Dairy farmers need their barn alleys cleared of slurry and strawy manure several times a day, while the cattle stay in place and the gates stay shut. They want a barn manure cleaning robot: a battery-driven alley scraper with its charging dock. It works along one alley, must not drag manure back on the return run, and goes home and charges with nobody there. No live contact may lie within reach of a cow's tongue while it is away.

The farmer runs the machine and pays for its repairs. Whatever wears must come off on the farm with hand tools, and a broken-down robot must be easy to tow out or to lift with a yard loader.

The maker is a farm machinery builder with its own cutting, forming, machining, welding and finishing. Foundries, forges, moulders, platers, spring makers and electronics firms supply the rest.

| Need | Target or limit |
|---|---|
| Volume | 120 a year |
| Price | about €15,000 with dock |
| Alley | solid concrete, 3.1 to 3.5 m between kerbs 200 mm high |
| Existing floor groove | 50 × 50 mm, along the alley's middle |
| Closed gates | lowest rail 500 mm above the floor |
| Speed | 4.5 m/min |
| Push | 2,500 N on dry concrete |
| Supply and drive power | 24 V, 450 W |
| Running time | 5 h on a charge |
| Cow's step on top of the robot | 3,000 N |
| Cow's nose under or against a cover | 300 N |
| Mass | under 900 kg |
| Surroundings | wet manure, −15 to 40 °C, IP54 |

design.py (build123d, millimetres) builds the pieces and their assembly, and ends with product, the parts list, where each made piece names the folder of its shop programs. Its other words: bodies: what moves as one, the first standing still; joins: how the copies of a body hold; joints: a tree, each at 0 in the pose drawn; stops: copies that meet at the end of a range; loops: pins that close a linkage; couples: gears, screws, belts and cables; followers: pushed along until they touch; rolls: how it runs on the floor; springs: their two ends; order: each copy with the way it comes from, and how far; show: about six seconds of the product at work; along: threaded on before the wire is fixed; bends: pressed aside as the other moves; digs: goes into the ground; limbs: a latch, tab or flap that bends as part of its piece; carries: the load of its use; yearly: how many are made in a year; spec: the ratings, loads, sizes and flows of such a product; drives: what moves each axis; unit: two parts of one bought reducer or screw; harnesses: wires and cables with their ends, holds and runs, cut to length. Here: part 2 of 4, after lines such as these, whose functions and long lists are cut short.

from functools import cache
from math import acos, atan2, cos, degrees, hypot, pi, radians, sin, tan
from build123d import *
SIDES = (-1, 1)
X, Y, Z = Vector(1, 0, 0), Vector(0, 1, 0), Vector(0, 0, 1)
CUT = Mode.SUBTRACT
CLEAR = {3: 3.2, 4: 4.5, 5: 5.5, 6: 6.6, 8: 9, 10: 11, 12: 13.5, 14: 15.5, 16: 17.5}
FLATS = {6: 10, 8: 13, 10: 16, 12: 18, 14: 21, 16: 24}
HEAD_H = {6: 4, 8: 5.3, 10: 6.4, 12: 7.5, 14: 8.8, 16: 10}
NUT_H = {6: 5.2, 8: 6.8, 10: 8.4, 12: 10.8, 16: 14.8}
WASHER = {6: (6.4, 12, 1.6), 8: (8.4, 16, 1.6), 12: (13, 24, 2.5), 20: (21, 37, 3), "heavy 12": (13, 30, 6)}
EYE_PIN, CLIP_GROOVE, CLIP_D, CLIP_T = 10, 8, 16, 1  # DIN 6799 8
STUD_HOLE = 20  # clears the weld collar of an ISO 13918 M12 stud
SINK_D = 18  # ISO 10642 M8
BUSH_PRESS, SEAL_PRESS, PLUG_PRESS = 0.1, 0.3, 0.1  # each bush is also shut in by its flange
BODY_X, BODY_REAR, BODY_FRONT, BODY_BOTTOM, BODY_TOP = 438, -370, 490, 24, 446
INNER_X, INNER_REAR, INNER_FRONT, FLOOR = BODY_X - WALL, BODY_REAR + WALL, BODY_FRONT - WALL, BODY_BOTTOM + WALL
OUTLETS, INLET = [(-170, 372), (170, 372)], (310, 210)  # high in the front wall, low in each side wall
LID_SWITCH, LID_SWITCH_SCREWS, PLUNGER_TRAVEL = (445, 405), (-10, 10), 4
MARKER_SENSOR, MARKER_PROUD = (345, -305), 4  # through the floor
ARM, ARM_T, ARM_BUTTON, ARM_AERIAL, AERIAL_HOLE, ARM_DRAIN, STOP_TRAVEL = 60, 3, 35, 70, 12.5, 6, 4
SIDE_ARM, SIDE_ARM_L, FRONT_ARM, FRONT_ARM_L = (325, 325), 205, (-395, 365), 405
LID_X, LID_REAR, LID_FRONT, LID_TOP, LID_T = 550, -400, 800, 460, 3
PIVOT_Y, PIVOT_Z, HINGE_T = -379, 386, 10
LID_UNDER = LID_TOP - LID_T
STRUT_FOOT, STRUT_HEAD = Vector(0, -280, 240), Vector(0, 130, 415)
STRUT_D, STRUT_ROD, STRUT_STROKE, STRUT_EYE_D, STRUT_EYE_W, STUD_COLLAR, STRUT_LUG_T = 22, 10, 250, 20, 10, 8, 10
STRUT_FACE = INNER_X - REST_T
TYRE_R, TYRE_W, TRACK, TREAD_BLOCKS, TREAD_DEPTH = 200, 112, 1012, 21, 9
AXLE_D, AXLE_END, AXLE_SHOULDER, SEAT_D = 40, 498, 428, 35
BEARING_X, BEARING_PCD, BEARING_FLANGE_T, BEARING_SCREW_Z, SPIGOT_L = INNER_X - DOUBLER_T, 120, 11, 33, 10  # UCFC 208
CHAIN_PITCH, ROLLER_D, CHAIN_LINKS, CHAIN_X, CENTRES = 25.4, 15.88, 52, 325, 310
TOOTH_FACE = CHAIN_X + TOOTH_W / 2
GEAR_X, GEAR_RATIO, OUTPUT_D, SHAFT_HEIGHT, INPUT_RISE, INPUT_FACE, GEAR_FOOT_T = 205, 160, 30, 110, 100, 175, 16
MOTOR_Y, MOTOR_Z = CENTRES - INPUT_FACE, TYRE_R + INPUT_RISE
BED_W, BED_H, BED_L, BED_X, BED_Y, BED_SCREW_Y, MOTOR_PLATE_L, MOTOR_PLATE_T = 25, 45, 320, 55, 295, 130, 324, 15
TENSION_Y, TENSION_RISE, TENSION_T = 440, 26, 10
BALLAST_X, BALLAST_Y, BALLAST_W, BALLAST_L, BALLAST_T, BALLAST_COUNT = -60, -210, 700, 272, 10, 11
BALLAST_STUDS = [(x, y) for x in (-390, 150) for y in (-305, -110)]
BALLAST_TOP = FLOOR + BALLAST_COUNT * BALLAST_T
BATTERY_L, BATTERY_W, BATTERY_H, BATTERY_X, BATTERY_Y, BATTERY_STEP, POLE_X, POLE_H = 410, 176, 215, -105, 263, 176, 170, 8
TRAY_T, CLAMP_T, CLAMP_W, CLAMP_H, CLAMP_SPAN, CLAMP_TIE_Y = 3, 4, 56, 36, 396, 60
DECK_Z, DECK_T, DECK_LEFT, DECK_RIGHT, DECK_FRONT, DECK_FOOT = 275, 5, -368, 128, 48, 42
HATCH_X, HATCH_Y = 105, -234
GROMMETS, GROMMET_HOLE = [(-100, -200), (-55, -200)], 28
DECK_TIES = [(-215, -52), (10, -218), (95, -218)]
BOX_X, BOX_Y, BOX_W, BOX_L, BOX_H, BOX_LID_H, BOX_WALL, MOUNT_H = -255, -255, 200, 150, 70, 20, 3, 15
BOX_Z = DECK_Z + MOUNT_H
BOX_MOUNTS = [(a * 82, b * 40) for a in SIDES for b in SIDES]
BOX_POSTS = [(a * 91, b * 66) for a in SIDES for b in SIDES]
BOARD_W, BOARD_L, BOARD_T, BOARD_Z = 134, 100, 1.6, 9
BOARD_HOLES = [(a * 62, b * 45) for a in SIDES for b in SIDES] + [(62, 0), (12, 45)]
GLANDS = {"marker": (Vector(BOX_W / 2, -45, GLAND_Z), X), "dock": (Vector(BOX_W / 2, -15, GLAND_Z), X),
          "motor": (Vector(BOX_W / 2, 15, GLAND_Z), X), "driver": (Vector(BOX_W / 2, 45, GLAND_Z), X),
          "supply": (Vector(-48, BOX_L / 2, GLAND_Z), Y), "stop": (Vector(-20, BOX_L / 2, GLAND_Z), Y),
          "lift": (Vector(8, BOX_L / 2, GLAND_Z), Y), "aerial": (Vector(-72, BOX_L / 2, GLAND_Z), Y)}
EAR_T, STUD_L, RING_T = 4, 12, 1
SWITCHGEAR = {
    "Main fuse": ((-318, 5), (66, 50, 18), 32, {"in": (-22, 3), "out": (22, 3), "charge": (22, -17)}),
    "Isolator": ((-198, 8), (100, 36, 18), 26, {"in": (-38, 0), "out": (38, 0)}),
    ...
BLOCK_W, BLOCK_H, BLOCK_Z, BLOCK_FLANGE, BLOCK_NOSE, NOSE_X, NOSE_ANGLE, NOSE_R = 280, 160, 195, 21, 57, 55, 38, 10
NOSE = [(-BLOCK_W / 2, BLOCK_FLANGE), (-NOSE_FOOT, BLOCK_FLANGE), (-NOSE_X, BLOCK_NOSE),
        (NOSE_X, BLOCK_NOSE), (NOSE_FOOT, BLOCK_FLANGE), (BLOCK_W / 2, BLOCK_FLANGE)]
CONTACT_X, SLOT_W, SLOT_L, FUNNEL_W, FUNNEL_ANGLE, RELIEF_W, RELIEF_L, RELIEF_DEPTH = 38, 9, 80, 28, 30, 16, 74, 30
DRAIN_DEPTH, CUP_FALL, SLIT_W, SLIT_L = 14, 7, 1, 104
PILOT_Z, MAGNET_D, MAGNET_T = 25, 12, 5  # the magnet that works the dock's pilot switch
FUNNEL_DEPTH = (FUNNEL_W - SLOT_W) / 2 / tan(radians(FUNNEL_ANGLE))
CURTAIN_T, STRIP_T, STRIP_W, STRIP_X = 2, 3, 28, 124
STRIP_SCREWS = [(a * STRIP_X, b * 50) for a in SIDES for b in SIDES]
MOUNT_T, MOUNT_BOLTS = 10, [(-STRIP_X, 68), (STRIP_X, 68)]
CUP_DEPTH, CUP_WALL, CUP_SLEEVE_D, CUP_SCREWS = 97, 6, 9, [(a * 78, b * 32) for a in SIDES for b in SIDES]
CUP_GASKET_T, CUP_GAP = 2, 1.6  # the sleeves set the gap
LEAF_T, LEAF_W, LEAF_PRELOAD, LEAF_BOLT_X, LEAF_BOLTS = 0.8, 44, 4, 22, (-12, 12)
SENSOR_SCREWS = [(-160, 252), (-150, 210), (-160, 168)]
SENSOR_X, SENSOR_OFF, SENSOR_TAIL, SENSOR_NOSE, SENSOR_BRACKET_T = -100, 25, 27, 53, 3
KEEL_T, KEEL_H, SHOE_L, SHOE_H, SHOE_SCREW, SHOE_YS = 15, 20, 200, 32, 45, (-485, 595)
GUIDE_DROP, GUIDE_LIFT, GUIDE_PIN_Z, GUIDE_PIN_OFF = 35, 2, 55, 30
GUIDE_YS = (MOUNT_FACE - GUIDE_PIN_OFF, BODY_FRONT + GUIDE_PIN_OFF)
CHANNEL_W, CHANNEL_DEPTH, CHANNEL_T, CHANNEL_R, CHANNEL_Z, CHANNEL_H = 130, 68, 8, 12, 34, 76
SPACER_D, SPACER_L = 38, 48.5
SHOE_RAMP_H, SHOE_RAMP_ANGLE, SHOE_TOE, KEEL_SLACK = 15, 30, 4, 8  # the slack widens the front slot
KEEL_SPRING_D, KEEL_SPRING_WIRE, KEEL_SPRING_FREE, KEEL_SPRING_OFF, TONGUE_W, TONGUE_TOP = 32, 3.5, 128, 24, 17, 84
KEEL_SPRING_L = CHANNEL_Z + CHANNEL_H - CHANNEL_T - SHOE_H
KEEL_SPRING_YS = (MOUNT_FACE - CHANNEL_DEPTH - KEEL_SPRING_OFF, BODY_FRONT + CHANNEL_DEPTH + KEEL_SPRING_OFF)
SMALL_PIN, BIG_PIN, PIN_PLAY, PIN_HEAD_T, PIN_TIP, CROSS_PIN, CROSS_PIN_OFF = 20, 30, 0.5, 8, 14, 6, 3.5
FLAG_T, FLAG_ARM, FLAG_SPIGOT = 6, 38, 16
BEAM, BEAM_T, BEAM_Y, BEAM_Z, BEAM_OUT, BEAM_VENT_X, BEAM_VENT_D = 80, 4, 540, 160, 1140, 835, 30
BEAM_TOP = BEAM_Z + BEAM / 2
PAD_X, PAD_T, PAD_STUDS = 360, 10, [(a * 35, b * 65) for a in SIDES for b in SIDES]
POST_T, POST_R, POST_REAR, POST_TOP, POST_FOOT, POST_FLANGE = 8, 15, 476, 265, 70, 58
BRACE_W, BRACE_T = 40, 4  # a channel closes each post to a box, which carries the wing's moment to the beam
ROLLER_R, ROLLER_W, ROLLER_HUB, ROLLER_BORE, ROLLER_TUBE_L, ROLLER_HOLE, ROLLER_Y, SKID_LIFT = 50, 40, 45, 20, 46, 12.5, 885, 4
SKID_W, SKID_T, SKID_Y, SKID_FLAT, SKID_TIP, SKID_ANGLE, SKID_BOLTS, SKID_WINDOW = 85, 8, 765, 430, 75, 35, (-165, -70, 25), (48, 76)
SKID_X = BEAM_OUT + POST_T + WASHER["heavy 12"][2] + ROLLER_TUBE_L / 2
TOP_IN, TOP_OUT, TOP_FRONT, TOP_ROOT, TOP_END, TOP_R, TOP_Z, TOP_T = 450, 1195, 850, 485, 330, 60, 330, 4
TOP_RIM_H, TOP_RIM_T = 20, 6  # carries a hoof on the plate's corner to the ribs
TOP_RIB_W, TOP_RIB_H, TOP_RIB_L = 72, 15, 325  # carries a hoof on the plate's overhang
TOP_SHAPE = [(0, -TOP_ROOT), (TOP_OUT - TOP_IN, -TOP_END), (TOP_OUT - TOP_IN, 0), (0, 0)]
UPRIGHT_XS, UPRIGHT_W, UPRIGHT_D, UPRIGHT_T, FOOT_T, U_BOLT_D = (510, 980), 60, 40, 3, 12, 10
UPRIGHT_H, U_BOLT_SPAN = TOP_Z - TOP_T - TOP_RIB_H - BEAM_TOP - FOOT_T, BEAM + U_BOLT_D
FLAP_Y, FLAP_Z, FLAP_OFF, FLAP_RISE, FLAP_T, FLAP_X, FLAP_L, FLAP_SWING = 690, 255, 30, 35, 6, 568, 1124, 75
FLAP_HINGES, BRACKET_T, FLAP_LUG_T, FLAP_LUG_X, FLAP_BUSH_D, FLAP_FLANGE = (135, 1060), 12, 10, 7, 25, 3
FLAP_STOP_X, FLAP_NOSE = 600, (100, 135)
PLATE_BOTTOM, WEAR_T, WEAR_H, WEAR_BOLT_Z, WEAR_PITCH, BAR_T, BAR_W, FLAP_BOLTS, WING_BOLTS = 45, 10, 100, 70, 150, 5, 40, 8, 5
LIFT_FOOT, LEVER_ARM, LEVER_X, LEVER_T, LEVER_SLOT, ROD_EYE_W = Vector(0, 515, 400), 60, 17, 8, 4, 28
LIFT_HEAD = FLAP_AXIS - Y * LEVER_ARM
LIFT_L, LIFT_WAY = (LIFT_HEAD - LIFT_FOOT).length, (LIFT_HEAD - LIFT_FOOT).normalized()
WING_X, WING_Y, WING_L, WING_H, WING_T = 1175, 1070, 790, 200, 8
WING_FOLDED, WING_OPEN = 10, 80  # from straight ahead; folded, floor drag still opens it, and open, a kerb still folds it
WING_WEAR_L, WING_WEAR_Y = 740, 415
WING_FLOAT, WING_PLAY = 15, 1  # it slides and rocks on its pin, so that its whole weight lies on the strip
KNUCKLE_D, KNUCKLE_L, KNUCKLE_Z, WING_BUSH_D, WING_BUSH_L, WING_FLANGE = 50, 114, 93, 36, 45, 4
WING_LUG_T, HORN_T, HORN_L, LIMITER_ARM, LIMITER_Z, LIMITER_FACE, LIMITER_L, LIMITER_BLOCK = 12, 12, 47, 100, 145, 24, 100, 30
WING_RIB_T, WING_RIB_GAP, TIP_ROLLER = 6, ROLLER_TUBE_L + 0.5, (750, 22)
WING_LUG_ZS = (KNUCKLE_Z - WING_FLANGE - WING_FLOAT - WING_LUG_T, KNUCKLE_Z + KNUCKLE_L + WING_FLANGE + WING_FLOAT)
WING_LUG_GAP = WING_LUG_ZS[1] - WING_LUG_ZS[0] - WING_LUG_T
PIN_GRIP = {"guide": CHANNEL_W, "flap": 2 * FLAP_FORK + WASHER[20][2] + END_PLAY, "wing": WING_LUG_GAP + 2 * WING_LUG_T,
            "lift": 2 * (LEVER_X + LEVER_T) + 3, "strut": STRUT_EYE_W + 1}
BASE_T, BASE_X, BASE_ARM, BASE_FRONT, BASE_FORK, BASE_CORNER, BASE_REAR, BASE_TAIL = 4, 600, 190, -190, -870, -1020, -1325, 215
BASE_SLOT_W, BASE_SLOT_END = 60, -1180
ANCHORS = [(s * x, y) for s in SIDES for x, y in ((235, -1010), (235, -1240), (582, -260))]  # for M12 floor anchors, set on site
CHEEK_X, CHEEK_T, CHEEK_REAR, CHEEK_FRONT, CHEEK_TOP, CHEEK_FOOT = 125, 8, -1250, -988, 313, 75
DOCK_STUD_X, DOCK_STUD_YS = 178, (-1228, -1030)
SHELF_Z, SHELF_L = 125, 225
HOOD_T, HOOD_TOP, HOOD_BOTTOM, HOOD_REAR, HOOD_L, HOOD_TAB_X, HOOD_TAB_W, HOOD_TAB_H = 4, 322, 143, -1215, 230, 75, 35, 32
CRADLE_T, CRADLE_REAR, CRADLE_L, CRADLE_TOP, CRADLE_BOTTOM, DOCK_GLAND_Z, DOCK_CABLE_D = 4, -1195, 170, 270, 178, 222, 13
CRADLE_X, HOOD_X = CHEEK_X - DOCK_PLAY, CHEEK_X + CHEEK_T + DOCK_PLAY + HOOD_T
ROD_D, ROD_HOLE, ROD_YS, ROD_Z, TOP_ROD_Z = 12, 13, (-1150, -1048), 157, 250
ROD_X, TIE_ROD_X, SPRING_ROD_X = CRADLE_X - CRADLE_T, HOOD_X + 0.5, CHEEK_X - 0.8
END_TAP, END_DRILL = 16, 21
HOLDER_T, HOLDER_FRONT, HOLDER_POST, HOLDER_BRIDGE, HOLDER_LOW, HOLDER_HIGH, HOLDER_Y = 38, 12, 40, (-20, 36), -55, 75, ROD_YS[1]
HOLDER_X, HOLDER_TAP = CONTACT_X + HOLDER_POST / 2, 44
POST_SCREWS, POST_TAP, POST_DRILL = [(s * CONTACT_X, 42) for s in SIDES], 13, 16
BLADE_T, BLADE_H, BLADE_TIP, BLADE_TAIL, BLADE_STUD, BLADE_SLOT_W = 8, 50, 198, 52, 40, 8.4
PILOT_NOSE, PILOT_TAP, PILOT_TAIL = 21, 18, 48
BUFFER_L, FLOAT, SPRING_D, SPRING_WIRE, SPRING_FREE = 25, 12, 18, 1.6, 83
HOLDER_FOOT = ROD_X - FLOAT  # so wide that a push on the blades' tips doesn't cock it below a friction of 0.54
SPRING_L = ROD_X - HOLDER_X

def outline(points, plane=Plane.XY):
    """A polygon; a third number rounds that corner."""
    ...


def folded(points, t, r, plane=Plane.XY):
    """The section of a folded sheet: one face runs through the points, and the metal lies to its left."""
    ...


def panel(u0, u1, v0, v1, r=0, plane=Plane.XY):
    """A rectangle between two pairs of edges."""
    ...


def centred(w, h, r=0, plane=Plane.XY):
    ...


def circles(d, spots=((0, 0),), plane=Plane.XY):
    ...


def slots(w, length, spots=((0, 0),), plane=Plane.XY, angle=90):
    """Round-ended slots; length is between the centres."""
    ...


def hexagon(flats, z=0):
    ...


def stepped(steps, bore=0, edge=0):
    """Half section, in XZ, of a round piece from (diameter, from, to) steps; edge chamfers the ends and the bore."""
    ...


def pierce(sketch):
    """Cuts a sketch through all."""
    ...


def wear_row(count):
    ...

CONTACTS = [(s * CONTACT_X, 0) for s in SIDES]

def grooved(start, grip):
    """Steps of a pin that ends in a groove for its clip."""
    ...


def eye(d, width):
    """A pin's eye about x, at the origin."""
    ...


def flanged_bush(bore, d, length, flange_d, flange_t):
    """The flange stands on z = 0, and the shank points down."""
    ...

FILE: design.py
def make_tension_lug():
    """A nut behind it draws the motor plate forward, and so tightens the chain."""
    with BuildPart() as part:
        extrude(outline([(-30, -TENSION_RISE), (30, -TENSION_RISE), (20, 20, 10), (-20, 20, 10)]), TENSION_T)
        pierce(circles(CLEAR[14]))
    return part.part


# ---------------------------------------------------------------- ballast and batteries

def make_ballast_plate():
    with BuildPart() as part:
        extrude(centred(BALLAST_W, BALLAST_L, 12), BALLAST_T)
        pierce(circles(STUD_HOLE, [(x - BALLAST_X, y - BALLAST_Y) for x, y in BALLAST_STUDS]))
        pierce(slots(30, 80, [(s * 270, 0) for s in SIDES]))  # hand holes
    return part.part


def make_battery_tray():
    x, y, high = BATTERY_L / 2 + 2 * TRAY_T, (BATTERY_STEP + BATTERY_W) / 2 + 2 * TRAY_T, 35
    with BuildPart() as part:
        extrude(folded([(-x, high), (-x, 0), (x, 0), (x, high)], TRAY_T, TRAY_T, Plane.XZ), y - 2 * TRAY_T, both=True)
        extrude(folded([(-y, high), (-y, 0), (y, 0), (y, high)], TRAY_T, TRAY_T, Plane.YZ), x - 2 * TRAY_T, both=True)
        pierce(slots(90, 220, [(0, s * BATTERY_STEP / 2) for s in SIDES], angle=0))
    return part.part


def make_battery():
    """The plus pole is on -x."""
    with BuildPart() as part:
        extrude(centred(BATTERY_L, BATTERY_W, 8), BATTERY_H)
        chamfer(part.faces().sort_by(Axis.Z)[-1].edges(), 3)
        poles, top = [(s * POLE_X, 0) for s in SIDES], Plane.XY.offset(BATTERY_H)
        extrude(circles(22, poles, top), POLE_H)
        extrude(circles(8, poles, top), POLE_H + STUD_L)
    return part.part


def make_battery_clamp():
    with BuildPart() as part:
        extrude(folded([(-CLAMP_W / 2, 0), (CLAMP_W / 2, 0), (CLAMP_W / 2, CLAMP_H)], CLAMP_T, CLAMP_T, Plane.XZ), CLAMP_SPAN / 2 + 16, both=True)
        pierce(circles(CLEAR[12], [(0, s * CLAMP_SPAN / 2) for s in SIDES]))
        pierce(slots(6, 8, [(s * CLAMP_TIE_Y, CLAMP_H - 10) for s in SIDES], Plane.YZ, 0))  # for cable ties
    return part.part


# ---------------------------------------------------------------- electrics

SWITCHGEAR_SCREWS = [(x, y + s * ear) for (x, y), _, ear, _ in SWITCHGEAR.values() for s in SIDES]


def make_deck():
    """A bridge over the ballast, with a hatch through which the contacts are changed; its top face is z = 0."""
    rear, front, foot = BALLAST_Y - BALLAST_L / 2, BALLAST_Y + BALLAST_L / 2, BALLAST_TOP + DECK_T - DECK_Z
    with BuildPart() as part:
        extrude(folded([(DECK_RIGHT + DECK_FOOT, foot), (DECK_RIGHT, foot), (DECK_RIGHT, 0), (DECK_LEFT, 0), (DECK_LEFT, foot), (DECK_LEFT - DECK_FOOT, foot)],
                       DECK_T, DECK_T, Plane.XZ.offset(-front)), front - rear)
        left, right = DECK_LEFT + 10, DECK_RIGHT - 10
        extrude(outline([(left, front), (right, front), (right, DECK_FRONT, 8), (left, DECK_FRONT, 8)]), -DECK_T)
        pierce(panel(-HATCH_X, HATCH_X, rear - 20, HATCH_Y, 15))
        pierce(circles(CLEAR[12], BALLAST_STUDS))
        pierce(circles(GROMMET_HOLE, GROMMETS))
        pierce(circles(5, SWITCHGEAR_SCREWS + [(BOX_X + x, BOX_Y + y) for x, y in BOX_MOUNTS]))
        pierce(slots(5, 5, [(x, y + s * 5.5) for x, y in DECK_TIES for s in SIDES], angle=0))
    return part.part


def make_grommet(sheet):
    with BuildPart() as part:
        lip = GROMMET_HOLE + 3
        revolve(stepped([(lip, -sheet - 2, -sheet), (GROMMET_HOLE, -sheet, 0), (lip, 0, 2)], GROMMET_HOLE - 6, 0.8), Axis.Z)
    return part.part


def make_switchgear(name):
    _, (w, length, high), ear, studs = SWITCHGEAR[name]
    with BuildPart() as part:
        top = Plane.XY.offset(high)
        extrude(centred(w, length, 4), high)
        extrude(centred(min(w, 40) - 8, 2 * ear + 12, 5), EAR_T)
        pierce(circles(CLEAR[5], [(0, s * ear) for s in SIDES]))
        extrude(circles(6, list(studs.values()), top), STUD_L)
        if name == "Isolator":  # knob
            extrude(circles(34, plane=top), 22)
            extrude(centred(10, 40, 3, top.offset(22)), 18)
        if name == "Main fuse":
            extrude(panel(-9, 9, -3, 9, 1, top) + panel(-9, 9, -22, -10, 1, top), 8)
        if name == "Fuse block":
            extrude(panel(7, 12, -18, 1, 1, top), 12)
        if name == "Motor driver":  # cooling grooves
            extrude(slots(4, 40, [(x, -28) for x in range(-34, 15, 8)], top), -8, mode=CUT)
    return part.part


def make_rubber_mount():
    with BuildPart() as part:
        revolve(stepped([(5, -8, 0), (16, 0, MOUNT_H)]), Axis.Z)
        extrude(circles(5, plane=Plane.XY.offset(MOUNT_H)), -7, mode=CUT)
    return part.part


def box_shell(high):
    with BuildPart() as part:
        extrude(centred(BOX_W, BOX_L, 8), high)
        extrude(centred(BOX_W - 2 * BOX_WALL, BOX_L - 2 * BOX_WALL, 5, Plane.XY.offset(BOX_WALL)), high, mode=CUT)
        extrude(circles(14, BOX_POSTS), high)
    return part.part


def make_control_box():
    with BuildPart() as part:
        add(box_shell(BOX_H))
        extrude(circles(7, BOARD_HOLES), BOARD_Z)
        extrude(circles(3, BOARD_HOLES, Plane.XY.offset(BOARD_Z)), -7, mode=CUT)
        extrude(circles(4, BOX_POSTS, Plane.XY.offset(BOX_H)), -13, mode=CUT)
        pierce(circles(CLEAR[5], BOX_MOUNTS))
        for spot, out in GLANDS.values():
            extrude(circles(12.3, plane=Plane(spot, z_dir=out)), -BOX_WALL, mode=CUT)
    return part.part


def make_box_cover():
    with BuildPart() as part:
        add(box_shell(BOX_LID_H))
        pierce(circles(CLEAR[4], BOX_POSTS))
    return part.part


def make_controller_board():
    with BuildPart() as part:
        extrude(centred(BOARD_W, BOARD_L), BOARD_T)
        pierce(circles(CLEAR[3], BOARD_HOLES))
    return part.part


def make_gland(thread, bore):
    with BuildPart() as part:
        revolve(stepped([(thread, -8, 16), (thread + 2, 16, 22)], edge=1), Axis.Z)
        extrude(hexagon(thread + 4), 4)
        extrude(hexagon(thread + 4, 7), 10)
        pierce(circles(bore))
    return part.part


def make_aerial():
    with BuildPart() as part:
        revolve(stepped([(12, -12, 0), (24, 0, 10), (13, 10, 85)], edge=1.5), Axis.Z)
    return part.part


def make_sounder():
    with BuildPart() as part:
        revolve(stepped([(20, -34, -16), (22, -16, 0), (30, 0, 14)], edge=1), Axis.Z)
        extrude(circles(6, plane=Plane.XY.offset(14)), -3, mode=CUT)
    return part.part


def make_stop_switch():
    """The arm's top face is z = 0."""
    with BuildPart() as part:
        revolve(stepped([(20, -40, -16), (22, -16, 0), (36, 0, 12)]), Axis.Z)
        revolve(stepped([(18.1, -3 - STOP_TRAVEL, 0), (14.1, 0, 12)]), Axis.Z, mode=CUT)
    return part.part


def make_stop_button():
    with BuildPart() as part:
        revolve(outline([(0, -3), (9, -3), (9, 0), (7, 0), (7, 18), (20, 18), (20, 30, 8), (0, 30)], Plane.XZ), Axis.Z)
    return part.part


PLUNGER_PLANE = Plane((0, 0, 14), X, Y)


def make_lid_switch():
    """Its back is z = 0, and the plunger points along y to the lid."""
    with BuildPart() as part:
        extrude(panel(-16, 16, -40, 26, 3), 24)
        extrude(circles(10.1, plane=PLUNGER_PLANE.offset(10)), 16, mode=CUT)
        extrude(circles(14.1, plane=PLUNGER_PLANE.offset(8)), 5 + PLUNGER_TRAVEL, mode=CUT)
        pierce(circles(CLEAR[4], [(x, 0) for x in LID_SWITCH_SCREWS]))
    return part.part


def make_lid_switch_plunger():
    with BuildPart() as part:
        revolve(stepped([(14, 10, 13), (10, 13, LID_UNDER - LID_SWITCH[1])], edge=1), Axis.Z)
    return part.part


# ---------------------------------------------------------------- charging contacts

def make_mount_plate():
    with BuildPart() as part:
        extrude(panel(-BLOCK_W / 2, BLOCK_W / 2, BODY_BOTTOM - BLOCK_Z, BLOCK_H / 2 + 5, 5), MOUNT_T)
        pierce(slots(RELIEF_W, RELIEF_L, CONTACTS))
        pierce(circles(CLEAR[10], [(x, z - BLOCK_Z) for x, z in MOUNT_BOLTS]))
        pierce(circles(8, STRIP_SCREWS))
        pierce(circles(6, CUP_SCREWS))
    return part.part


def drains():
    return slots(RELIEF_W - 4, BLOCK_H / 2, [(x, -BLOCK_H / 4) for x, _ in CONTACTS])


def magnet_seat(z=0):
    return circles(MAGNET_D - 0.05, [(0, PILOT_Z)], Plane.XY.offset(z))


def make_magnet():
    with BuildPart() as part:
        extrude(circles(MAGNET_D), MAGNET_T)
    return part.part


def make_contact_block():
    """Two funnels lead the dock's blades to the contacts; two grooves in the back let out what a hose flushes from the cup."""
    with BuildPart() as part:
        profile = [NOSE[0], *((x, z, NOSE_R) for x, z in NOSE[1:-1]), NOSE[-1], (BLOCK_W / 2, 0), (-BLOCK_W / 2, 0)]
        extrude(outline(profile, Plane.XZ), BLOCK_H / 2, both=True)
        pierce(slots(SLOT_W, SLOT_L, CONTACTS))
        extrude(slots(FUNNEL_W, SLOT_L, CONTACTS, Plane((0, 0, BLOCK_NOSE), X, -Z)), FUNNEL_DEPTH + 1, taper=FUNNEL_ANGLE, mode=CUT)
        extrude(slots(RELIEF_W, RELIEF_L, CONTACTS), RELIEF_DEPTH, mode=CUT)
        extrude(drains(), DRAIN_DEPTH, mode=CUT)
        extrude(magnet_seat(BLOCK_NOSE), -MAGNET_T, mode=CUT)
        pierce(circles(CLEAR[8], STRIP_SCREWS))
    return part.part


def make_curtain():
    """Slit rubber over the funnels: its lips fold in, wipe the blades, and spring back behind them."""
    with BuildPart() as part:
        extrude(folded(NOSE, CURTAIN_T, NOSE_R, Plane.XZ), BLOCK_H / 2, both=True)
        pierce(slots(SLIT_W, SLIT_L, CONTACTS))
        pierce(circles(CLEAR[8], STRIP_SCREWS))
    return part.part


def make_curtain_strip():
    with BuildPart() as part:
        extrude(centred(STRIP_W, BLOCK_H - 10, 3), STRIP_T)
        pierce(circles(CLEAR[8], [(0, y) for _, y in STRIP_SCREWS[:2]]))
    return part.part


def cup_chambers():
    return panel(-61, -2, -45, 45, 4) + panel(2, 61, -45, 45, 4)


def make_contact_cup():
    """Carries the contacts, and keeps out of the body whatever passes the curtain; its floor falls to the drains.
    The sensor sits dry in a blind well."""
    foot, well = Plane.XY.offset(CUP_GAP), Plane.YZ.offset(SENSOR_X + SENSOR_NOSE + 0.5)
    with BuildPart() as part:
        extrude(centred(176, 100, 8, foot), CUP_WALL - CUP_GAP)
        extrude(centred(130, 100, 8, foot), CUP_DEPTH + CUP_WALL - CUP_GAP)
        extrude(cup_chambers(), CUP_DEPTH, mode=CUT)
        extrude(outline([(47, CUP_WALL), (45, CUP_WALL), (45 - CUP_FALL, CUP_DEPTH), (47, CUP_DEPTH)], Plane.YZ), 61, both=True)
        pierce(circles(CUP_SLEEVE_D + 0.3, CUP_SCREWS + [(s * LEAF_BOLT_X, y) for s in SIDES for y in LEAF_BOLTS]))
        extrude(circles(24, [(0, SENSOR_OFF)], well.offset(2)), -20)
        extrude(circles(20, [(0, SENSOR_OFF)], well), -40, mode=CUT)
    return part.part


def make_cup_gasket():
    with BuildPart() as part:
        extrude(centred(176, 100, 8), CUP_GASKET_T)
        pierce(cup_chambers())
        pierce(circles(CUP_SLEEVE_D + 0.3, CUP_SCREWS))
    return part.part


def make_cup_sleeve():
    with BuildPart() as part:
        revolve(stepped([(CUP_SLEEVE_D, -CUP_WALL, 0)], WASHER[6][0]), Axis.Z)
    return part.part


def make_contact_leaf():
    """The crest stands in the blade's way, further than the blade can give in its slots."""
    crest = CONTACT_X + BLADE_T / 2 - LEAF_PRELOAD
    with BuildPart() as part:
        extrude(folded([(10, 0), (53, 0), (53, 14), (crest, 42), (47, 56)], LEAF_T, 2, Plane.XZ), LEAF_W / 2, both=True)
        pierce(circles(CLEAR[6], [(LEAF_BOLT_X, y) for y in LEAF_BOLTS]))
    return part.part


def make_sensor_bracket():
    with BuildPart() as part:
        extrude(folded([(-75, 0), (0, 0), (0, 45)], SENSOR_BRACKET_T, SENSOR_BRACKET_T, Plane.XY.offset(-42)), 114)
        pierce(circles(CLEAR[8], [(x - SENSOR_X, z - BLOCK_Z) for x, z in SENSOR_SCREWS], Plane.XZ))
        pierce(circles(18.5, [(SENSOR_OFF, 0)], Plane.YZ))
    return part.part


def make_dock_sensor():
    with BuildPart() as part:
        revolve(stepped([(18, -SENSOR_TAIL, SENSOR_NOSE)], edge=0.5), Axis.Z)
    return part.part


def make_panel_nut(d):
    with BuildPart() as part:
        extrude(hexagon(d + 6), 4)
        pierce(circles(d))
    return part.part


# ---------------------------------------------------------------- guide

def make_guide_channel():
    w = CHANNEL_W / 2
    with BuildPart() as part:
        extrude(folded([(w, 0), (w, CHANNEL_DEPTH), (-w, CHANNEL_DEPTH), (-w, 0)], CHANNEL_T, CHANNEL_R), CHANNEL_H)
        pierce(circles(SMALL_PIN + PIN_PLAY, [(GUIDE_PIN_OFF, GUIDE_PIN_Z - CHANNEL_Z)], Plane.YZ))
        extrude(circles(8, [(GUIDE_PIN_OFF, GUIDE_PIN_Z + FLAG_ARM - CHANNEL_Z)], Plane.YZ), -w, mode=CUT)
    return part.part


def make_spring_seat():
    """The spring's axis is the origin."""
    with BuildPart() as part:
        extrude(outline([(-38, -KEEL_SPRING_OFF), (38, -KEEL_SPRING_OFF), (22, 20, 12), (-22, 20, 12)]), CHANNEL_T)
        pierce(circles(12))
    return part.part


def coil(d, wire, length):
    """The room that a coil spring takes"""
    with BuildPart() as part:
        revolve(stepped([(d, 0, length)], d - 2 * wire), Axis.Z)
    return part.part


def make_keel_spring():
    return coil(KEEL_SPRING_D, KEEL_SPRING_WIRE, KEEL_SPRING_L)


def shoe_outline(y=0):
    """Each end pushes loose dirt along the groove, and rides up its ramp over what is stuck fast."""
    toe, brow = SHOE_L / 2, SHOE_RAMP_H + SHOE_TOE
    end = [(toe - SHOE_RAMP_H / tan(radians(SHOE_RAMP_ANGLE)), 0), (toe, SHOE_RAMP_H), (toe, brow), (toe - SHOE_H + brow, SHOE_H)]
    return outline([(y + u, z) for u, z in end] + [(y - u, z) for u, z in end[::-1]])


def make_keel():
    """The rear slot draws it along; the front one is wide, so that the pins' spacing is free and either end can rise."""
    with BuildPart() as part:
        extrude(panel(*SHOE_YS, 0, KEEL_H), KEEL_T)
        for y in SHOE_YS:
            extrude(shoe_outline(y), KEEL_T)
        top = GUIDE_PIN_Z + GUIDE_DROP + 21
        for y, w in zip(GUIDE_YS, (21, 21 + KEEL_SLACK / 2)):
            extrude(outline([(y - w, 0), (y + w, 0), (y + w, top, 12), (y - w, top, 12)]), KEEL_T)
        for y in KEEL_SPRING_YS:
            w = TONGUE_W / 2
            extrude(outline([(y - w, 0), (y + w, 0), (y + w, TONGUE_TOP, 6), (y - w, TONGUE_TOP, 6)]), KEEL_T)
        middle = GUIDE_PIN_Z + (GUIDE_DROP - GUIDE_LIFT) / 2
        high = SMALL_PIN + GUIDE_DROP + GUIDE_LIFT
        pierce(slots(SMALL_PIN + PIN_PLAY, high - SMALL_PIN - PIN_PLAY, [(GUIDE_YS[0], middle)]))
        pierce(Pos(GUIDE_YS[1], middle) * centred(SMALL_PIN + KEEL_SLACK, high, 8))
        pierce(circles(CLEAR[8], [(y + s * SHOE_SCREW, SHOE_H / 2) for y in SHOE_YS for s in SIDES]))
    return part.part


def countersink(x, y, z):
    """Seat for an ISO 10642 M8 head in a face at z that looks up."""
    with Locations((x, y, z)):
        CounterSinkHole(CLEAR[8] / 2, SINK_D / 2, counter_sink_angle=90)


def make_guide_shoe():
    """One hole is countersunk and one tapped, so that two like shoes screw to each other."""
    with BuildPart() as part:
        extrude(shoe_outline(), KEEL_T)
        countersink(SHOE_SCREW, SHOE_H / 2, KEEL_T)
        pierce(circles(8, [(-SHOE_SCREW, SHOE_H / 2)]))
    return part.part


def make_guide_spacer():
    """A pair holds the keel upright against the groove's side force."""
    with BuildPart() as part:
        revolve(stepped([(SPACER_D, 0, SPACER_L)], SMALL_PIN + PIN_PLAY, 0.5), Axis.Z)
    return part.part


def headed_pin(d, grip):
    """The head stands on z = 0; the cross hole runs along x."""
    with BuildPart() as part:
        revolve(stepped([(d, -grip - PIN_TIP, 0), (d + 12, 0, PIN_HEAD_T)], edge=1.5), Axis.Z)
        pierce(circles(CROSS_PIN, [(0, -grip - CROSS_PIN_OFF)], Plane.YZ))
    return part.part


def flag_pin(d, grip):
    """Its spigot, on z = 0, is welded into a flag, which a bolt keeps from turning."""
    with BuildPart() as part:
        revolve(stepped([(d, -grip - 4, 0), (FLAG_SPIGOT - 0.2, 0, FLAG_T + 4)], edge=1.5), Axis.Z)
    return part.part


def make_pin_flag():
    with BuildPart() as part:
        extrude(outline([(-22, -16, 12), (10, -16, 15), (FLAG_ARM + 14, -11, 8), (FLAG_ARM + 14, 11, 8), (10, 16, 15), (-22, 16, 12)]), FLAG_T)
        pierce(circles(FLAG_SPIGOT))
        pierce(circles(CLEAR[8], [(FLAG_ARM, 0)]))
    return part.part


def make_guide_pin():
    return flag_pin(SMALL_PIN, PIN_GRIP["guide"])


def make_flap_pin():
    return headed_pin(SMALL_PIN, PIN_GRIP["flap"])


def make_wing_pin():
    return flag_pin(BIG_PIN, PIN_GRIP["wing"])


# ---------------------------------------------------------------- blade

def hollow_section(w, h, t, plane=Plane.XY):
    """EN 10219 tube."""
    return centred(w, h, 2 * t, plane) - centred(w - 2 * t, h - 2 * t, t, plane)


def make_beam_pad():
    with BuildPart() as part:
        extrude(centred(124, 184, 10), PAD_T)
        pierce(circles(STUD_HOLE, PAD_STUDS))
    return part.part


def make_beam():
    """One length from post to post; the holes vent it in the zinc bath. The upper ones are then plugged, and the lower ones drain it."""
    with BuildPart() as part:
        extrude(hollow_section(BEAM, BEAM, BEAM_T, Plane.YZ), BEAM_OUT, both=True)
        pierce(circles(BEAM_VENT_D, [(s * BEAM_VENT_X, 0) for s in SIDES]))
    return part.part


def make_beam_plug():
    """Its ribs are drawn as a plain shank"""
    with BuildPart() as part:
        revolve(stepped([(BEAM_VENT_D + PLUG_PRESS, -16, 0), (BEAM_VENT_D + 12, 0, 8)], edge=1.5), Axis.Z)
    return part.part


def make_right_post():
    """End plate with a rear flange and a foot; its inner face is x = 0."""
    bend, front, sole = POST_T + POST_R, WING_Y - HORN_T / 2, SKID_LIFT + SKID_T
    heel, toe, nose = SKID_Y - SKID_FLAT / 2 + 10, ROLLER_Y - ROLLER_R - 10, SKID_Y + SKID_FLAT / 2 - 15
    low, relief, waist, brow = 58, sole + bend + 8, BEAM_TOP + 15, WING_LUG_ZS[1] + WING_LUG_T + 8
    with BuildPart() as part:
        extrude(outline([(POST_REAR + bend, low), (heel - 45, low), (heel, relief), (heel, sole + bend), (toe, sole + bend), (toe, relief),
                         (toe + 10, relief), (toe + 10, sole), (nose, sole), (nose + 60, low - 3), (front, low - 3, 4), (front, brow, 4),
                         (WING_Y - 140, brow, 20), (WING_Y - 190, waist, 40), (FLAP_Y, waist, 40),
                         (BEAM_Y + 60, POST_TOP, 40), (POST_REAR + bend, POST_TOP)], Plane.YZ), POST_T)
        extrude(folded([(POST_T - POST_FLANGE, POST_REAR), (POST_T, POST_REAR), (POST_T, POST_REAR + bend + 5)], POST_T, POST_R, Plane.XY.offset(low)),
                POST_TOP - low)
        extrude(folded([(0, sole + bend + 5), (0, sole), (POST_FOOT, sole)], POST_T, POST_R, Plane.XZ.offset(-toe)), toe - heel)
        pierce(circles(CLEAR[8], [(SKID_X - BEAM_OUT, SKID_Y + y) for y in SKID_BOLTS]))
        pierce(circles(ROLLER_HOLE, [(ROLLER_Y, ROLLER_R)], Plane.YZ))
        vents = [(y, BEAM_Z - 20) for y in (BEAM_Y + 15, WING_Y - LIMITER_ARM - 45)]
        pierce(circles(CLEAR[16], [(WING_Y - LIMITER_ARM, LIMITER_Z), *vents], Plane.YZ))
    return part.part


def make_left_post():
    with BuildPart() as part:
        add(make_right_post())
        mirror(about=Plane.YZ, mode=Mode.REPLACE)
    return part.part


def make_post_brace():
    """Its front end, which butts on the limiter block, is y = 0."""
    h, length = BEAM / 2, WING_Y - LIMITER_ARM - LIMITER_BLOCK / 2 - BEAM_Y + BEAM / 2
    with BuildPart() as part:
        extrude(folded([(0, -h), (BRACE_W, -h), (BRACE_W, h), (0, h)], BRACE_T, BRACE_T, Plane.XZ), length)
    return part.part


def make_roller():
    w, hub, bore = ROLLER_W / 2, ROLLER_HUB / 2, ROLLER_BORE / 2 + 0.15
    half = [(bore, hub), (18, hub), (20, 6, 3), (ROLLER_R - 11, 6, 3), (ROLLER_R - 9, w), (ROLLER_R, w, 4)]
    with BuildPart() as part:
        revolve(outline(half + [(p[0], -p[1], *p[2:]) for p in half[::-1]], Plane.XZ), Axis.Z)
    return part.part


def make_roller_tube():
    with BuildPart() as part:
        revolve(stepped([(ROLLER_BORE, -ROLLER_TUBE_L / 2, ROLLER_TUBE_L / 2)], 12.2, 0.3), Axis.Z)
    return part.part


def make_skid():
    """The sole is z = 0, and looks up."""
    flat, run, rise = SKID_FLAT / 2, SKID_TIP * cos(radians(SKID_ANGLE)), SKID_TIP * sin(radians(SKID_ANGLE))
    with BuildPart() as part:
        extrude(folded([(flat + run, -rise), (flat, 0), (-flat, 0), (-flat - run, -rise)], SKID_T, 4 * SKID_T, Plane.YZ), SKID_W / 2, both=True)
        for y in SKID_BOLTS:
            countersink(0, y, 0)
        pierce(Pos(0, ROLLER_Y - SKID_Y) * centred(*SKID_WINDOW, 5))
    return part.part


def make_upright():
    with BuildPart() as part:
        extrude(hollow_section(UPRIGHT_W, UPRIGHT_D, UPRIGHT_T), UPRIGHT_H)
        extrude(circles(10, [(0, UPRIGHT_H - 15)], Plane.XZ), -UPRIGHT_D, mode=CUT)  # vent for galvanising
    return part.part


def make_upright_foot():
    with BuildPart() as part:
        extrude(centred(UPRIGHT_W + 12, U_BOLT_SPAN + 34, 6), FOOT_T)
        pierce(circles(CLEAR[10], [(0, s * U_BOLT_SPAN / 2) for s in SIDES]))
        pierce(circles(20))
    return part.part


U_BOLT_TOP = BEAM / 2 + FOOT_T + 16


def make_u_bolt():
    half = U_BOLT_SPAN / 2
    with BuildPart() as part:
        with BuildLine(Plane.YZ) as path:
            FilletPolyline((-half, U_BOLT_TOP), (-half, -half), (half, -half), (half, U_BOLT_TOP), radius=12)
        sweep(circles(U_BOLT_D, [(0, -half)], Plane.XY.offset(U_BOLT_TOP)), path.wire())
    return part.part


def make_top_plate():
    with BuildPart() as part:
        extrude(outline([TOP_SHAPE[0], *((x, y, TOP_R) for x, y in TOP_SHAPE[1:3]), TOP_SHAPE[3]]), TOP_T / 2, both=True)
    return part.part


def make_top_rib():
    """The upright's middle is the origin."""
    w, rear = TOP_RIB_W / 2, -UPRIGHT_D / 2 - 15
    half = [(w, rear, 6), (w, UPRIGHT_D), (10, rear + TOP_RIB_L, 6)]
    with BuildPart() as part:
        extrude(outline(half + [(-p[0], *p[1:]) for p in half[::-1]]), TOP_RIB_H)
    return part.part


def make_top_rim():
    with BuildPart() as part:
        extrude(folded(TOP_SHAPE, TOP_RIM_T, TOP_R - TOP_RIM_T), TOP_RIM_H / 2, both=True)
    return part.part


def make_flap_bracket():
    """The hinge is the origin. The flap bears on the nose when it pushes, and on the hump when it trails."""
    root, level = BEAM_Y + BEAM / 2 - FLAP_Y, BEAM_Z - FLAP_Z
    chin, brow = (z - FLAP_Z for z in FLAP_NOSE)
    low, high = (Vector(FLAP_OFF + d, FLAP_RISE).rotate(Axis.Z, FLAP_SWING) for d in (-4, 12))
    with BuildPart() as part:
        extrude(outline([(root, level - 30), (0, chin, 30), (FLAP_OFF, chin, 4), (FLAP_OFF, brow, 4), (-15, level + 15, 30),
                         (24, -20, 20), (24, 20, 20), (low.X, low.Y), (high.X, high.Y, 2), (high.X - 28, high.Y, 12), (root, level + 30)]),
                BRACKET_T / 2, both=True)
        pierce(circles(SMALL_PIN + PIN_PLAY))
    return part.part


def make_flap_stop():
    """Backs the flap's middle."""
    root, nose = BEAM_Y + BEAM / 2, FLAP_Y + FLAP_OFF
    with BuildPart() as part:
        extrude(outline([(root, BEAM_Z - 24), *((nose, z, 4) for z in FLAP_NOSE), (root, BEAM_Z + 24)]), BRACKET_T / 2, both=True)
    return part.part


def make_flap():
    with BuildPart() as part:
        extrude(panel(-FLAP_L / 2, FLAP_L / 2, PLATE_BOTTOM, FLAP_Z + FLAP_RISE, 8), FLAP_T)
        pierce(circles(CLEAR[10], [(x, WEAR_BOLT_Z) for x in wear_row(FLAP_BOLTS)]))
    return part.part


def make_flap_lug():
    with BuildPart() as part:
        extrude(outline([(FLAP_OFF, -60), (FLAP_OFF, 24), (-24, 24, 20), (-24, -20, 20)]), FLAP_LUG_T / 2, both=True)
        pierce(circles(FLAP_BUSH_D))
    return part.part

def make_flap_lever():
    """The hinge is the origin. The slot lets the actuator run home to its own limit switch, so that the flap pushes on its stops alone."""
    slack = Vector(-LIFT_WAY.Y, -LIFT_WAY.Z)
    with BuildPart() as part:
        extrude(outline([(FLAP_OFF, -60), (FLAP_OFF, 24), (-LEVER_ARM - 19, 20, 16), (-LEVER_ARM - 19, -12, 16)]), LEVER_T / 2, both=True)
        pierce(slots(EYE_PIN + PIN_PLAY, LEVER_SLOT, [slack * LEVER_SLOT / 2 - X * LEVER_ARM], angle=degrees(atan2(slack.Y, slack.X))))
    return part.part


def make_actuator_lug():
    """The pin is the origin."""
    wall = BODY_FRONT - LIFT_FOOT.Y
    with BuildPart() as part:
        extrude(outline([(wall, -22), (15, -13, 13), (15, 13, 13), (wall, 22)]), LEVER_T / 2, both=True)
        pierce(circles(EYE_PIN + PIN_PLAY))
    return part.part


ACTUATOR_MOTOR_X, ACTUATOR_MOTOR_D, ACTUATOR_LEAD_Z = -38, 38, 110


def make_actuator_case():
    with BuildPart() as part:
        revolve(stepped([(18, 8, 20), (30, 20, LIFT_L - 22)], edge=1), Axis.Z)
        extrude(slots(40, -ACTUATOR_MOTOR_X, [(ACTUATOR_MOTOR_X / 2, 0)], Plane.XY.offset(20), 0), 30)
        extrude(circles(ACTUATOR_MOTOR_D, [(ACTUATOR_MOTOR_X, 0)], Plane.XY.offset(50)), 75)
        extrude(circles(20.1, plane=Plane.XY.offset(53)), LIFT_L, mode=CUT)
        eye(22, 2 * LEVER_X)
    return part.part


def make_actuator_rod():
    with BuildPart() as part:
        revolve(stepped([(20, 6, LIFT_L - 55)], edge=1), Axis.Z)
        eye(24, ROD_EYE_W)
    return part.part


def make_clevis_pin():
    with BuildPart() as part:
        revolve(stepped([(18, -4, 0), *grooved(0, PIN_GRIP["lift"])], edge=0.6), Axis.Z)
    return part.part


def make_lift_pin():
    """A clip each side of the rod's eye holds it, and leaves the levers free along it."""
    half, groove = LEVER_X + LEVER_T + 5, (ROD_EYE_W + PIN_PLAY) / 2
    with BuildPart() as part:
        revolve(stepped([(EYE_PIN, -half, half)], edge=0.6), Axis.Z)
        for s in SIDES:
            revolve(stepped([(CLIP_D, s * groove, s * (groove + CLIP_T + 0.05))], CLIP_GROOVE), Axis.Z, mode=CUT)
    return part.part


def make_flap_bush():
    return flanged_bush(SMALL_PIN + 0.4, FLAP_BUSH_D, FLAP_LUG_T, 36, FLAP_FLANGE)


def wear_strip(length, bolts):
    """Slotted, to be let down as it wears."""
    with BuildPart() as part:
        extrude(panel(-length / 2, length / 2, 0, WEAR_H, 3), WEAR_T)
        pierce(slots(CLEAR[10], 12, [(x, WEAR_BOLT_Z + 6) for x in wear_row(bolts)]))
    return part.part


def clamp_bar(length, bolts):
    with BuildPart() as part:
        extrude(panel(-length / 2, length / 2, WEAR_BOLT_Z - BAR_W / 2, WEAR_BOLT_Z + BAR_W / 2, 5), BAR_T)
        pierce(circles(CLEAR[10], [(x, WEAR_BOLT_Z) for x in wear_row(bolts)]))
    return part.part


def make_flap_strip():
    return wear_strip(FLAP_L, FLAP_BOLTS)


def make_flap_bar():
    return clamp_bar(FLAP_L, FLAP_BOLTS)


# ---------------------------------------------------------------- wings

def make_wing():
    """The hinge is the y axis; the tip is notched for the roller."""
    root, clear, low, notch = KNUCKLE_D / 2, 38, KNUCKLE_Z + 3, TIP_ROLLER[0] - ROLLER_R - 4
    with BuildPart() as part:
        extrude(outline([(root, low), (clear, low - 3), (clear, PLATE_BOTTOM, 4), (WING_L, PLATE_BOTTOM, 10), (WING_L, WING_H, 25),
                         (root, WING_H)]), WING_T / 2, both=True)
        pierce(panel(notch, WING_L + 10, LIMITER_Z - WING_RIB_GAP / 2, LIMITER_Z + WING_RIB_GAP / 2, 4))
        pierce(circles(CLEAR[10], [(WING_WEAR_Y + y, WEAR_BOLT_Z) for y in wear_row(WING_BOLTS)]))
    return part.part


def on_tail(back, out, *radius):
    """A point of the wing's rib, by how far behind and outside the hinge it lies with the wing open."""
    spot = Vector(out, back).rotate(Axis.Z, 90 - WING_OPEN)
    return spot.X, spot.Y, *radius


def make_wing_rib():
    """The hinge is the origin, and x runs along the wing. Two ribs fork the roller, and carry the limiter's pad in their tails."""
    tip, heel, edge = TIP_ROLLER[0] + 20, LIMITER_ARM + 26, LIMITER_FACE - 5
    with BuildPart() as part:
        extrude(outline([(0, WING_T / 2), (tip, WING_T / 2), (tip, TIP_ROLLER[1] + 20, 15), (240, 52, 200), on_tail(heel, edge + 26, 15),
                         on_tail(heel, edge, 4), on_tail(LIMITER_ARM - 28, edge, 20), on_tail(20, 0)]), WING_RIB_T / 2, both=True)
        pierce(circles(KNUCKLE_D))
        pierce(circles(ROLLER_HOLE, [TIP_ROLLER]))
    return part.part


def make_limiter_pad():
    with BuildPart() as part:
        extrude(centred(40, WING_RIB_GAP), HORN_T)
    return part.part


def make_limiter_block():
    """Stands between the wing's lugs, and closes the post's box."""
    with BuildPart() as part:
        extrude(centred(BRACE_W, LIMITER_BLOCK), WING_LUG_GAP)
        pierce(circles(16, [(0, LIMITER_Z - WING_LUG_ZS[0] - WING_LUG_T)], Plane.YZ))
    return part.part


def make_knuckle():
    with BuildPart() as part:
        revolve(stepped([(KNUCKLE_D, 0, KNUCKLE_L)], WING_BUSH_D, 1), Axis.Z)
    return part.part


def make_stop_horn():
    with BuildPart() as part:
        extrude(outline([(0, -35), (HORN_L, -20, 6), (HORN_L, 20, 6), (0, 35)]), HORN_T / 2, both=True)
    return part.part


def make_wing_lug():
    r, rear = WING_X - BEAM_OUT - POST_T, -LIMITER_ARM - LIMITER_BLOCK / 2 - 10
    with BuildPart() as part:
        extrude(outline([(-r, rear), (BRACE_W + 8 - r, rear, 6), (r, -20, 30), (r, r, r - 1), (-r, r, r - 1)]), WING_LUG_T / 2, both=True)
        pierce(circles(BIG_PIN + PIN_PLAY))
        pierce(circles(8, [(0, -FLAG_ARM)]))
    return part.part


def make_wing_bush():
    """Longer than the wing's whole float, so that it stays in the knuckle when frost loosens it."""
    return flanged_bush(BIG_PIN + WING_PLAY, WING_BUSH_D, WING_BUSH_L, KNUCKLE_D - 2, WING_FLANGE)


def make_wing_strip():
    return wear_strip(WING_WEAR_L, WING_BOLTS)


def make_wing_bar():
    return clamp_bar(WING_WEAR_L, WING_BOLTS)


# ---------------------------------------------------------------- dock

def make_floor_plate():
    """The parked robot stands on the two arms."""
    half = [(BASE_TAIL, BASE_REAR, 10), (BASE_X, BASE_CORNER, 10), (BASE_X, BASE_FRONT, 20), (BASE_X - BASE_ARM, BASE_FRONT, 20),
            (BASE_X - BASE_ARM, BASE_FORK, 20), (BASE_SLOT_W / 2, BASE_FORK, 20), (BASE_SLOT_W / 2, BASE_SLOT_END, 10)]
    with BuildPart() as part:
        extrude(outline(half + [(-x, y, r) for x, y, r in half[::-1]]), BASE_T)
        pierce(circles(CLEAR[12], ANCHORS))
    return part.part


def make_right_cheek():
    """Its inner face is x = 0."""
    with BuildPart() as part:
        extrude(folded([(0, CHEEK_TOP), (0, BASE_T), (CHEEK_FOOT, BASE_T)], CHEEK_T, POST_R, Plane.XZ.offset(-CHEEK_FRONT)), CHEEK_FRONT - CHEEK_REAR)
        pierce(outline([(CHEEK_REAR, SHELF_Z + CHEEK_T + 6), (HOOD_REAR, CHEEK_TOP), (CHEEK_REAR, CHEEK_TOP)], Plane.YZ))
        pierce(circles(ROD_HOLE, [(y, ROD_Z) for y in ROD_YS], Plane.YZ))
        pierce(circles(STUD_HOLE, [(DOCK_STUD_X - CHEEK_X, y) for y in DOCK_STUD_YS]))
    return part.part


def make_left_cheek():
    with BuildPart() as part:
        add(make_right_cheek())
        mirror(about=Plane.YZ, mode=Mode.REPLACE)
    return part.part


def make_shelf():
    with BuildPart() as part:
        extrude(panel(-CHEEK_X, CHEEK_X, 0, SHELF_L), CHEEK_T)
    return part.part


def make_hood():
    """The middle of the top's rear edge is the origin."""
    x, low = HOOD_X, HOOD_BOTTOM - HOOD_TOP
    with BuildPart() as part:
        extrude(folded([(x, low), (x, 0), (-x, 0), (-x, low)], HOOD_T, HOOD_T, Plane.XZ), -HOOD_L)
        for s in SIDES:
            tab = folded([(10, 0), (-2 * HOOD_T - 2, 0), (-2 * HOOD_T - 2, -HOOD_TAB_H)], HOOD_T, HOOD_T, Plane.YZ.offset(s * HOOD_TAB_X))
            extrude(tab, HOOD_TAB_W / 2, both=True)
        pierce(circles(CLEAR[6], [(s * HOOD_TAB_X, 10 - HOOD_TAB_H) for s in SIDES], Plane.XZ))
        pierce(circles(ROD_HOLE, [(y - HOOD_REAR, ROD_Z - HOOD_TOP) for y in ROD_YS], Plane.YZ))
    return part.part


def make_cradle():
    """Its rear face is y = 0."""
    with BuildPart() as part:
        extrude(folded([(-CRADLE_X, CRADLE_L), (-CRADLE_X, 0), (CRADLE_X, 0), (CRADLE_X, CRADLE_L)], CRADLE_T, CRADLE_T, Plane.XY.offset(HOOD_BOTTOM)),
                CRADLE_TOP - HOOD_BOTTOM)
        pierce(outline([(0, HOOD_BOTTOM), (28, HOOD_BOTTOM), (28, CRADLE_BOTTOM, 5), (0, CRADLE_BOTTOM)], Plane.YZ))
        pierce(circles(ROD_D + PIN_PLAY, [(y - CRADLE_REAR, ROD_Z) for y in ROD_YS], Plane.YZ))
        pierce(circles(ROD_D + PIN_PLAY, [(HOLDER_Y - CRADLE_REAR, TOP_ROD_Z)], Plane.YZ))
        pierce(circles(20, [(0, DOCK_GLAND_Z)], Plane.XZ))
    return part.part


def make_tie_rod():
    with BuildPart() as part:
        revolve(stepped([(ROD_D, -TIE_ROD_X, TIE_ROD_X)], edge=0.5), Axis.Z)
        for s in SIDES:
            end = Plane.XY.offset(s * TIE_ROD_X)
            extrude(circles(8, plane=end), -s * END_TAP, mode=CUT)
            extrude(circles(6.8, plane=end), -s * END_DRILL, mode=CUT)
    return part.part


def make_spring_rod():
    with BuildPart() as part:
        revolve(stepped([(ROD_D, -SPRING_ROD_X, SPRING_ROD_X)], edge=0.5), Axis.Z)
    return part.part


def make_centring_spring():
    return coil(SPRING_D, SPRING_WIRE, SPRING_L)


def holder_outline():
    inner, (under, over) = HOLDER_X - HOLDER_POST, HOLDER_BRIDGE
    half = [(inner, under, 7), (inner, HOLDER_LOW, 3), (HOLDER_FOOT, HOLDER_LOW, 3), (HOLDER_FOOT, under, 3), (HOLDER_X, under, 7),
            (HOLDER_X, HOLDER_HIGH, 3), (inner, HOLDER_HIGH, 3), (inner, over, 7)]
    return outline(half + [(-x, y, r) for x, y, r in half[::-1]])


def make_contact_holder():
    """Two posts on a bridge; it floats sideways on the rods, until a foot meets the cradle."""
    front, back = Plane.XY.offset(HOLDER_FRONT), Plane.XY.offset(HOLDER_FRONT - HOLDER_T)
    with BuildPart() as part:
        extrude(back * holder_outline(), HOLDER_T)
        pierce(circles(6.8, [(0, PILOT_Z)]))
        extrude(circles(8, [(0, PILOT_Z)], front), -PILOT_TAP, mode=CUT)
        extrude(circles(6, POST_SCREWS, back), POST_TAP, mode=CUT)
        extrude(circles(5, POST_SCREWS, back), POST_DRILL, mode=CUT)
        pierce(slots(BLADE_SLOT_W, BLADE_H, CONTACTS))
        pierce(circles(ROD_D + 0.5, [(z - BLOCK_Z, 0) for z in (ROD_Z, TOP_ROD_Z)], Plane.YZ))
        pierce(circles(8))
        for s in SIDES:
            side = Plane.YZ.offset(s * HOLDER_X)
            extrude(circles(CLEAR[6], plane=side), -s * HOLDER_POST / 2, mode=CUT)
            extrude(circles(6, plane=side), -s * HOLDER_TAP, mode=CUT)
            extrude(circles(5, plane=side), -s * (HOLDER_TAP + 4), mode=CUT)
    return part.part


def make_dock_contact():
    h = BLADE_H / 2
    with BuildPart() as part:
        extrude(outline([(-BLADE_TAIL, -h, 3), (BLADE_TIP - 20, -h, 10), (BLADE_TIP, -h + 15, 5), (BLADE_TIP, h - 15, 5), (BLADE_TIP - 20, h, 10),
                         (-BLADE_TAIL, h, 3)]), BLADE_T / 2, both=True)
        pierce(circles(CLEAR[6], [(0, 0), (-BLADE_STUD, 0)]))
    return part.part


def make_pilot_switch():
    """Enables the charger over the last 10 mm of the way in, where the leaves already bear on the blades."""
    with BuildPart() as part:
        revolve(stepped([(6, -PILOT_TAIL, 3 - PILOT_TAP), (8, 3 - PILOT_TAP, PILOT_NOSE)], edge=0.5), Axis.Z)
    return part.part


def make_buffer():
    with BuildPart() as part:
        revolve(stepped([(8, -20, 0), (30, 0, BUFFER_L)], edge=1), Axis.Z)
    return part.part


# ---------------------------------------------------------------- standard fasteners

@cache
def make_hex_bolt(d, length):
    with BuildPart() as part:
        extrude(hexagon(FLATS[d]), HEAD_H[d])
        extrude(circles(d), -length)
    return part.part


@cache
def make_cap_screw(d, length):
    with BuildPart() as part:
        revolve(stepped([(d, -length, 0), (1.5 * d + 1, 0, d)]), Axis.Z)
        extrude(hexagon(0.8 * d, d), -d / 2, mode=CUT)
    return part.part


def make_button_screw(length):
    """ISO 7380 M8."""
    with BuildPart() as part:
        revolve(outline([(0, -length), (4, -length), (4, 0), (7, 0), (7, 4.4, 4), (0, 4.4)], Plane.XZ), Axis.Z)
        extrude(hexagon(5, 4.4), -2.6, mode=CUT)
    return part.part


def make_countersunk_screw(length):
    """ISO 10642 M8."""
    with BuildPart() as part:
        revolve(outline([(0, -length), (4, -length), (4, -4.96), (8.96, 0), (0, 0)], Plane.XZ), Axis.Z)
        extrude(hexagon(5), -3, mode=CUT)
    return part.part


def make_set_screw(length, d=8):
    """ISO 4026."""
    with BuildPart() as part:
        revolve(stepped([(d, -length, 0)], edge=d / 8), Axis.Z)
        extrude(hexagon(d / 2), -3, mode=CUT)
    return part.part


@cache
def make_nut(d, locking=True):
    with BuildPart() as part:
        extrude(hexagon(FLATS[d]), NUT_H[d])
        if locking:
            extrude(circles(0.9 * FLATS[d]), NUT_H[d] + 0.3 * d)
        pierce(circles(d))
    return part.part


def make_washer(d):
    bore, outside, t = WASHER[d]
    with BuildPart() as part:
        revolve(stepped([(outside, 0, t)], bore), Axis.Z)
    return part.part


def make_clip():
    """DIN 6799."""
    with BuildPart() as part:
        revolve(stepped([(CLIP_D, 0, CLIP_T)], CLIP_GROOVE), Axis.Z)
        pierce(panel(0, CLIP_D, -3.4, 3.4))
    return part.part


def make_weld_stud(length):
    with BuildPart() as part:
        revolve(stepped([(18, 0, 3), (12, 3, length)]), Axis.Z)
    return part.part


def make_spring_pin():
    """Drawn closed, as it sits in its hole; free it is 6.4 across"""
    with BuildPart() as part:
        revolve(stepped([(CROSS_PIN, -20, 20)], 3.6, 0.4), Axis.Z)
    return part.part


# ---------------------------------------------------------------- places

def at(origin, z_dir=Z, x_dir=None):
    return Plane(origin=origin, x_dir=x_dir, z_dir=z_dir).location


def spread(place, spots, z=0):
    """Places at spots (x, y) and height z, in the coordinates of a placed piece."""
    return [place * Pos(x, y, z) for x, y in spots]


def each(places, piece):
    return [place * piece for place in places]


FLIP = Rot(180, 0, 0)
ON_AXLE = lambda x, s=1: at((x, 0, TYRE_R), s * X, Y)
LOUVRES = [at((x, BODY_FRONT, z), Y, X) for x, z in OUTLETS] + [at((s * BODY_X, *INLET), s * X, s * Y) for s in SIDES]
ARMS = [at((FRONT_ARM[0], BODY_FRONT + FRONT_ARM_L, FRONT_ARM[1]), Z, Y), Pos(BODY_X + SIDE_ARM_L, *SIDE_ARM)]
ARM_ROOTS = [arm * at((-length, 0, 0), X) for arm, length in zip(ARMS, (FRONT_ARM_L, SIDE_ARM_L))]
BUTTONS = [arm * Pos(-ARM_BUTTON, 0, ARM / 2) for arm in ARMS]
AERIAL = ARMS[0] * at((-ARM_AERIAL, -ARM / 2, 0), -Y)
ON_FRONT = lambda spot: at((spot[0], BODY_FRONT, spot[1]), Y, X)
MARKER = at((*MARKER_SENSOR, BODY_BOTTOM - MARKER_PROUD + SENSOR_NOSE), -Z)
STRUT_WAY = (STRUT_HEAD - STRUT_FOOT).normalized()
STRUT_STUDS = [at(spot + X * s * STRUT_FACE, -s * X, -Z) for spot in (STRUT_FOOT, STRUT_HEAD) for s in SIDES]
CLEVIS_PIN = at(LIFT_FOOT - X * PIN_GRIP["lift"] / 2, X, -Z)
CLIPS = [*(p * Pos(0, 0, STUD_COLLAR + PIN_GRIP["strut"]) for p in STRUT_STUDS), CLEVIS_PIN * Pos(0, 0, PIN_GRIP["lift"]),
         *(at(LIFT_HEAD + X * s * (ROD_EYE_W + PIN_PLAY) / 2, s * X, -Z) for s in SIDES)]
LID_COLLARS = [at((s * (LID_X - LID_T), PIVOT_Y, PIVOT_Z), -s * X, -Z) for s in SIDES]
BEARINGS = [ON_AXLE(s * BEARING_X, -s) for s in SIDES]
CARRIERS = [ON_AXLE(s * BODY_X, s) for s in SIDES]
HUBS = [ON_AXLE(s * AXLE_SHOULDER, s) for s in SIDES]
WHEELS = [ON_AXLE(s * TRACK / 2, s) for s in SIDES]
SPROCKET = ON_AXLE(TOOTH_FACE, -1)
REDUCER = Pos(GEAR_X, CENTRES, TYRE_R)
MOTOR = at((GEAR_X, MOTOR_Y, MOTOR_Z), -Y, X)
BED = Pos(GEAR_X, BED_Y, FLOOR + BED_H)
BED_SCREWS = spread(BED, [(a * BED_X, b * BED_SCREW_Y) for a in SIDES for b in SIDES], MOTOR_PLATE_T)
TENSIONER = at((GEAR_X, TENSION_Y, FLOOR + BED_H + MOTOR_PLATE_T + TENSION_RISE), -Y, X)
BATTERIES = [at((BATTERY_X, BATTERY_Y + s * BATTERY_STEP / 2, FLOOR + TRAY_T), Z, -s * X) for s in SIDES]
BATTERY_STUDS = [(BATTERY_X, BATTERY_Y + s * CLAMP_SPAN / 2) for s in SIDES]
DECK = Pos(0, 0, DECK_Z)
ON_DECK = lambda name: DECK * Pos(*SWITCHGEAR[name][0])
BOX = Pos(BOX_X, BOX_Y, BOX_Z)
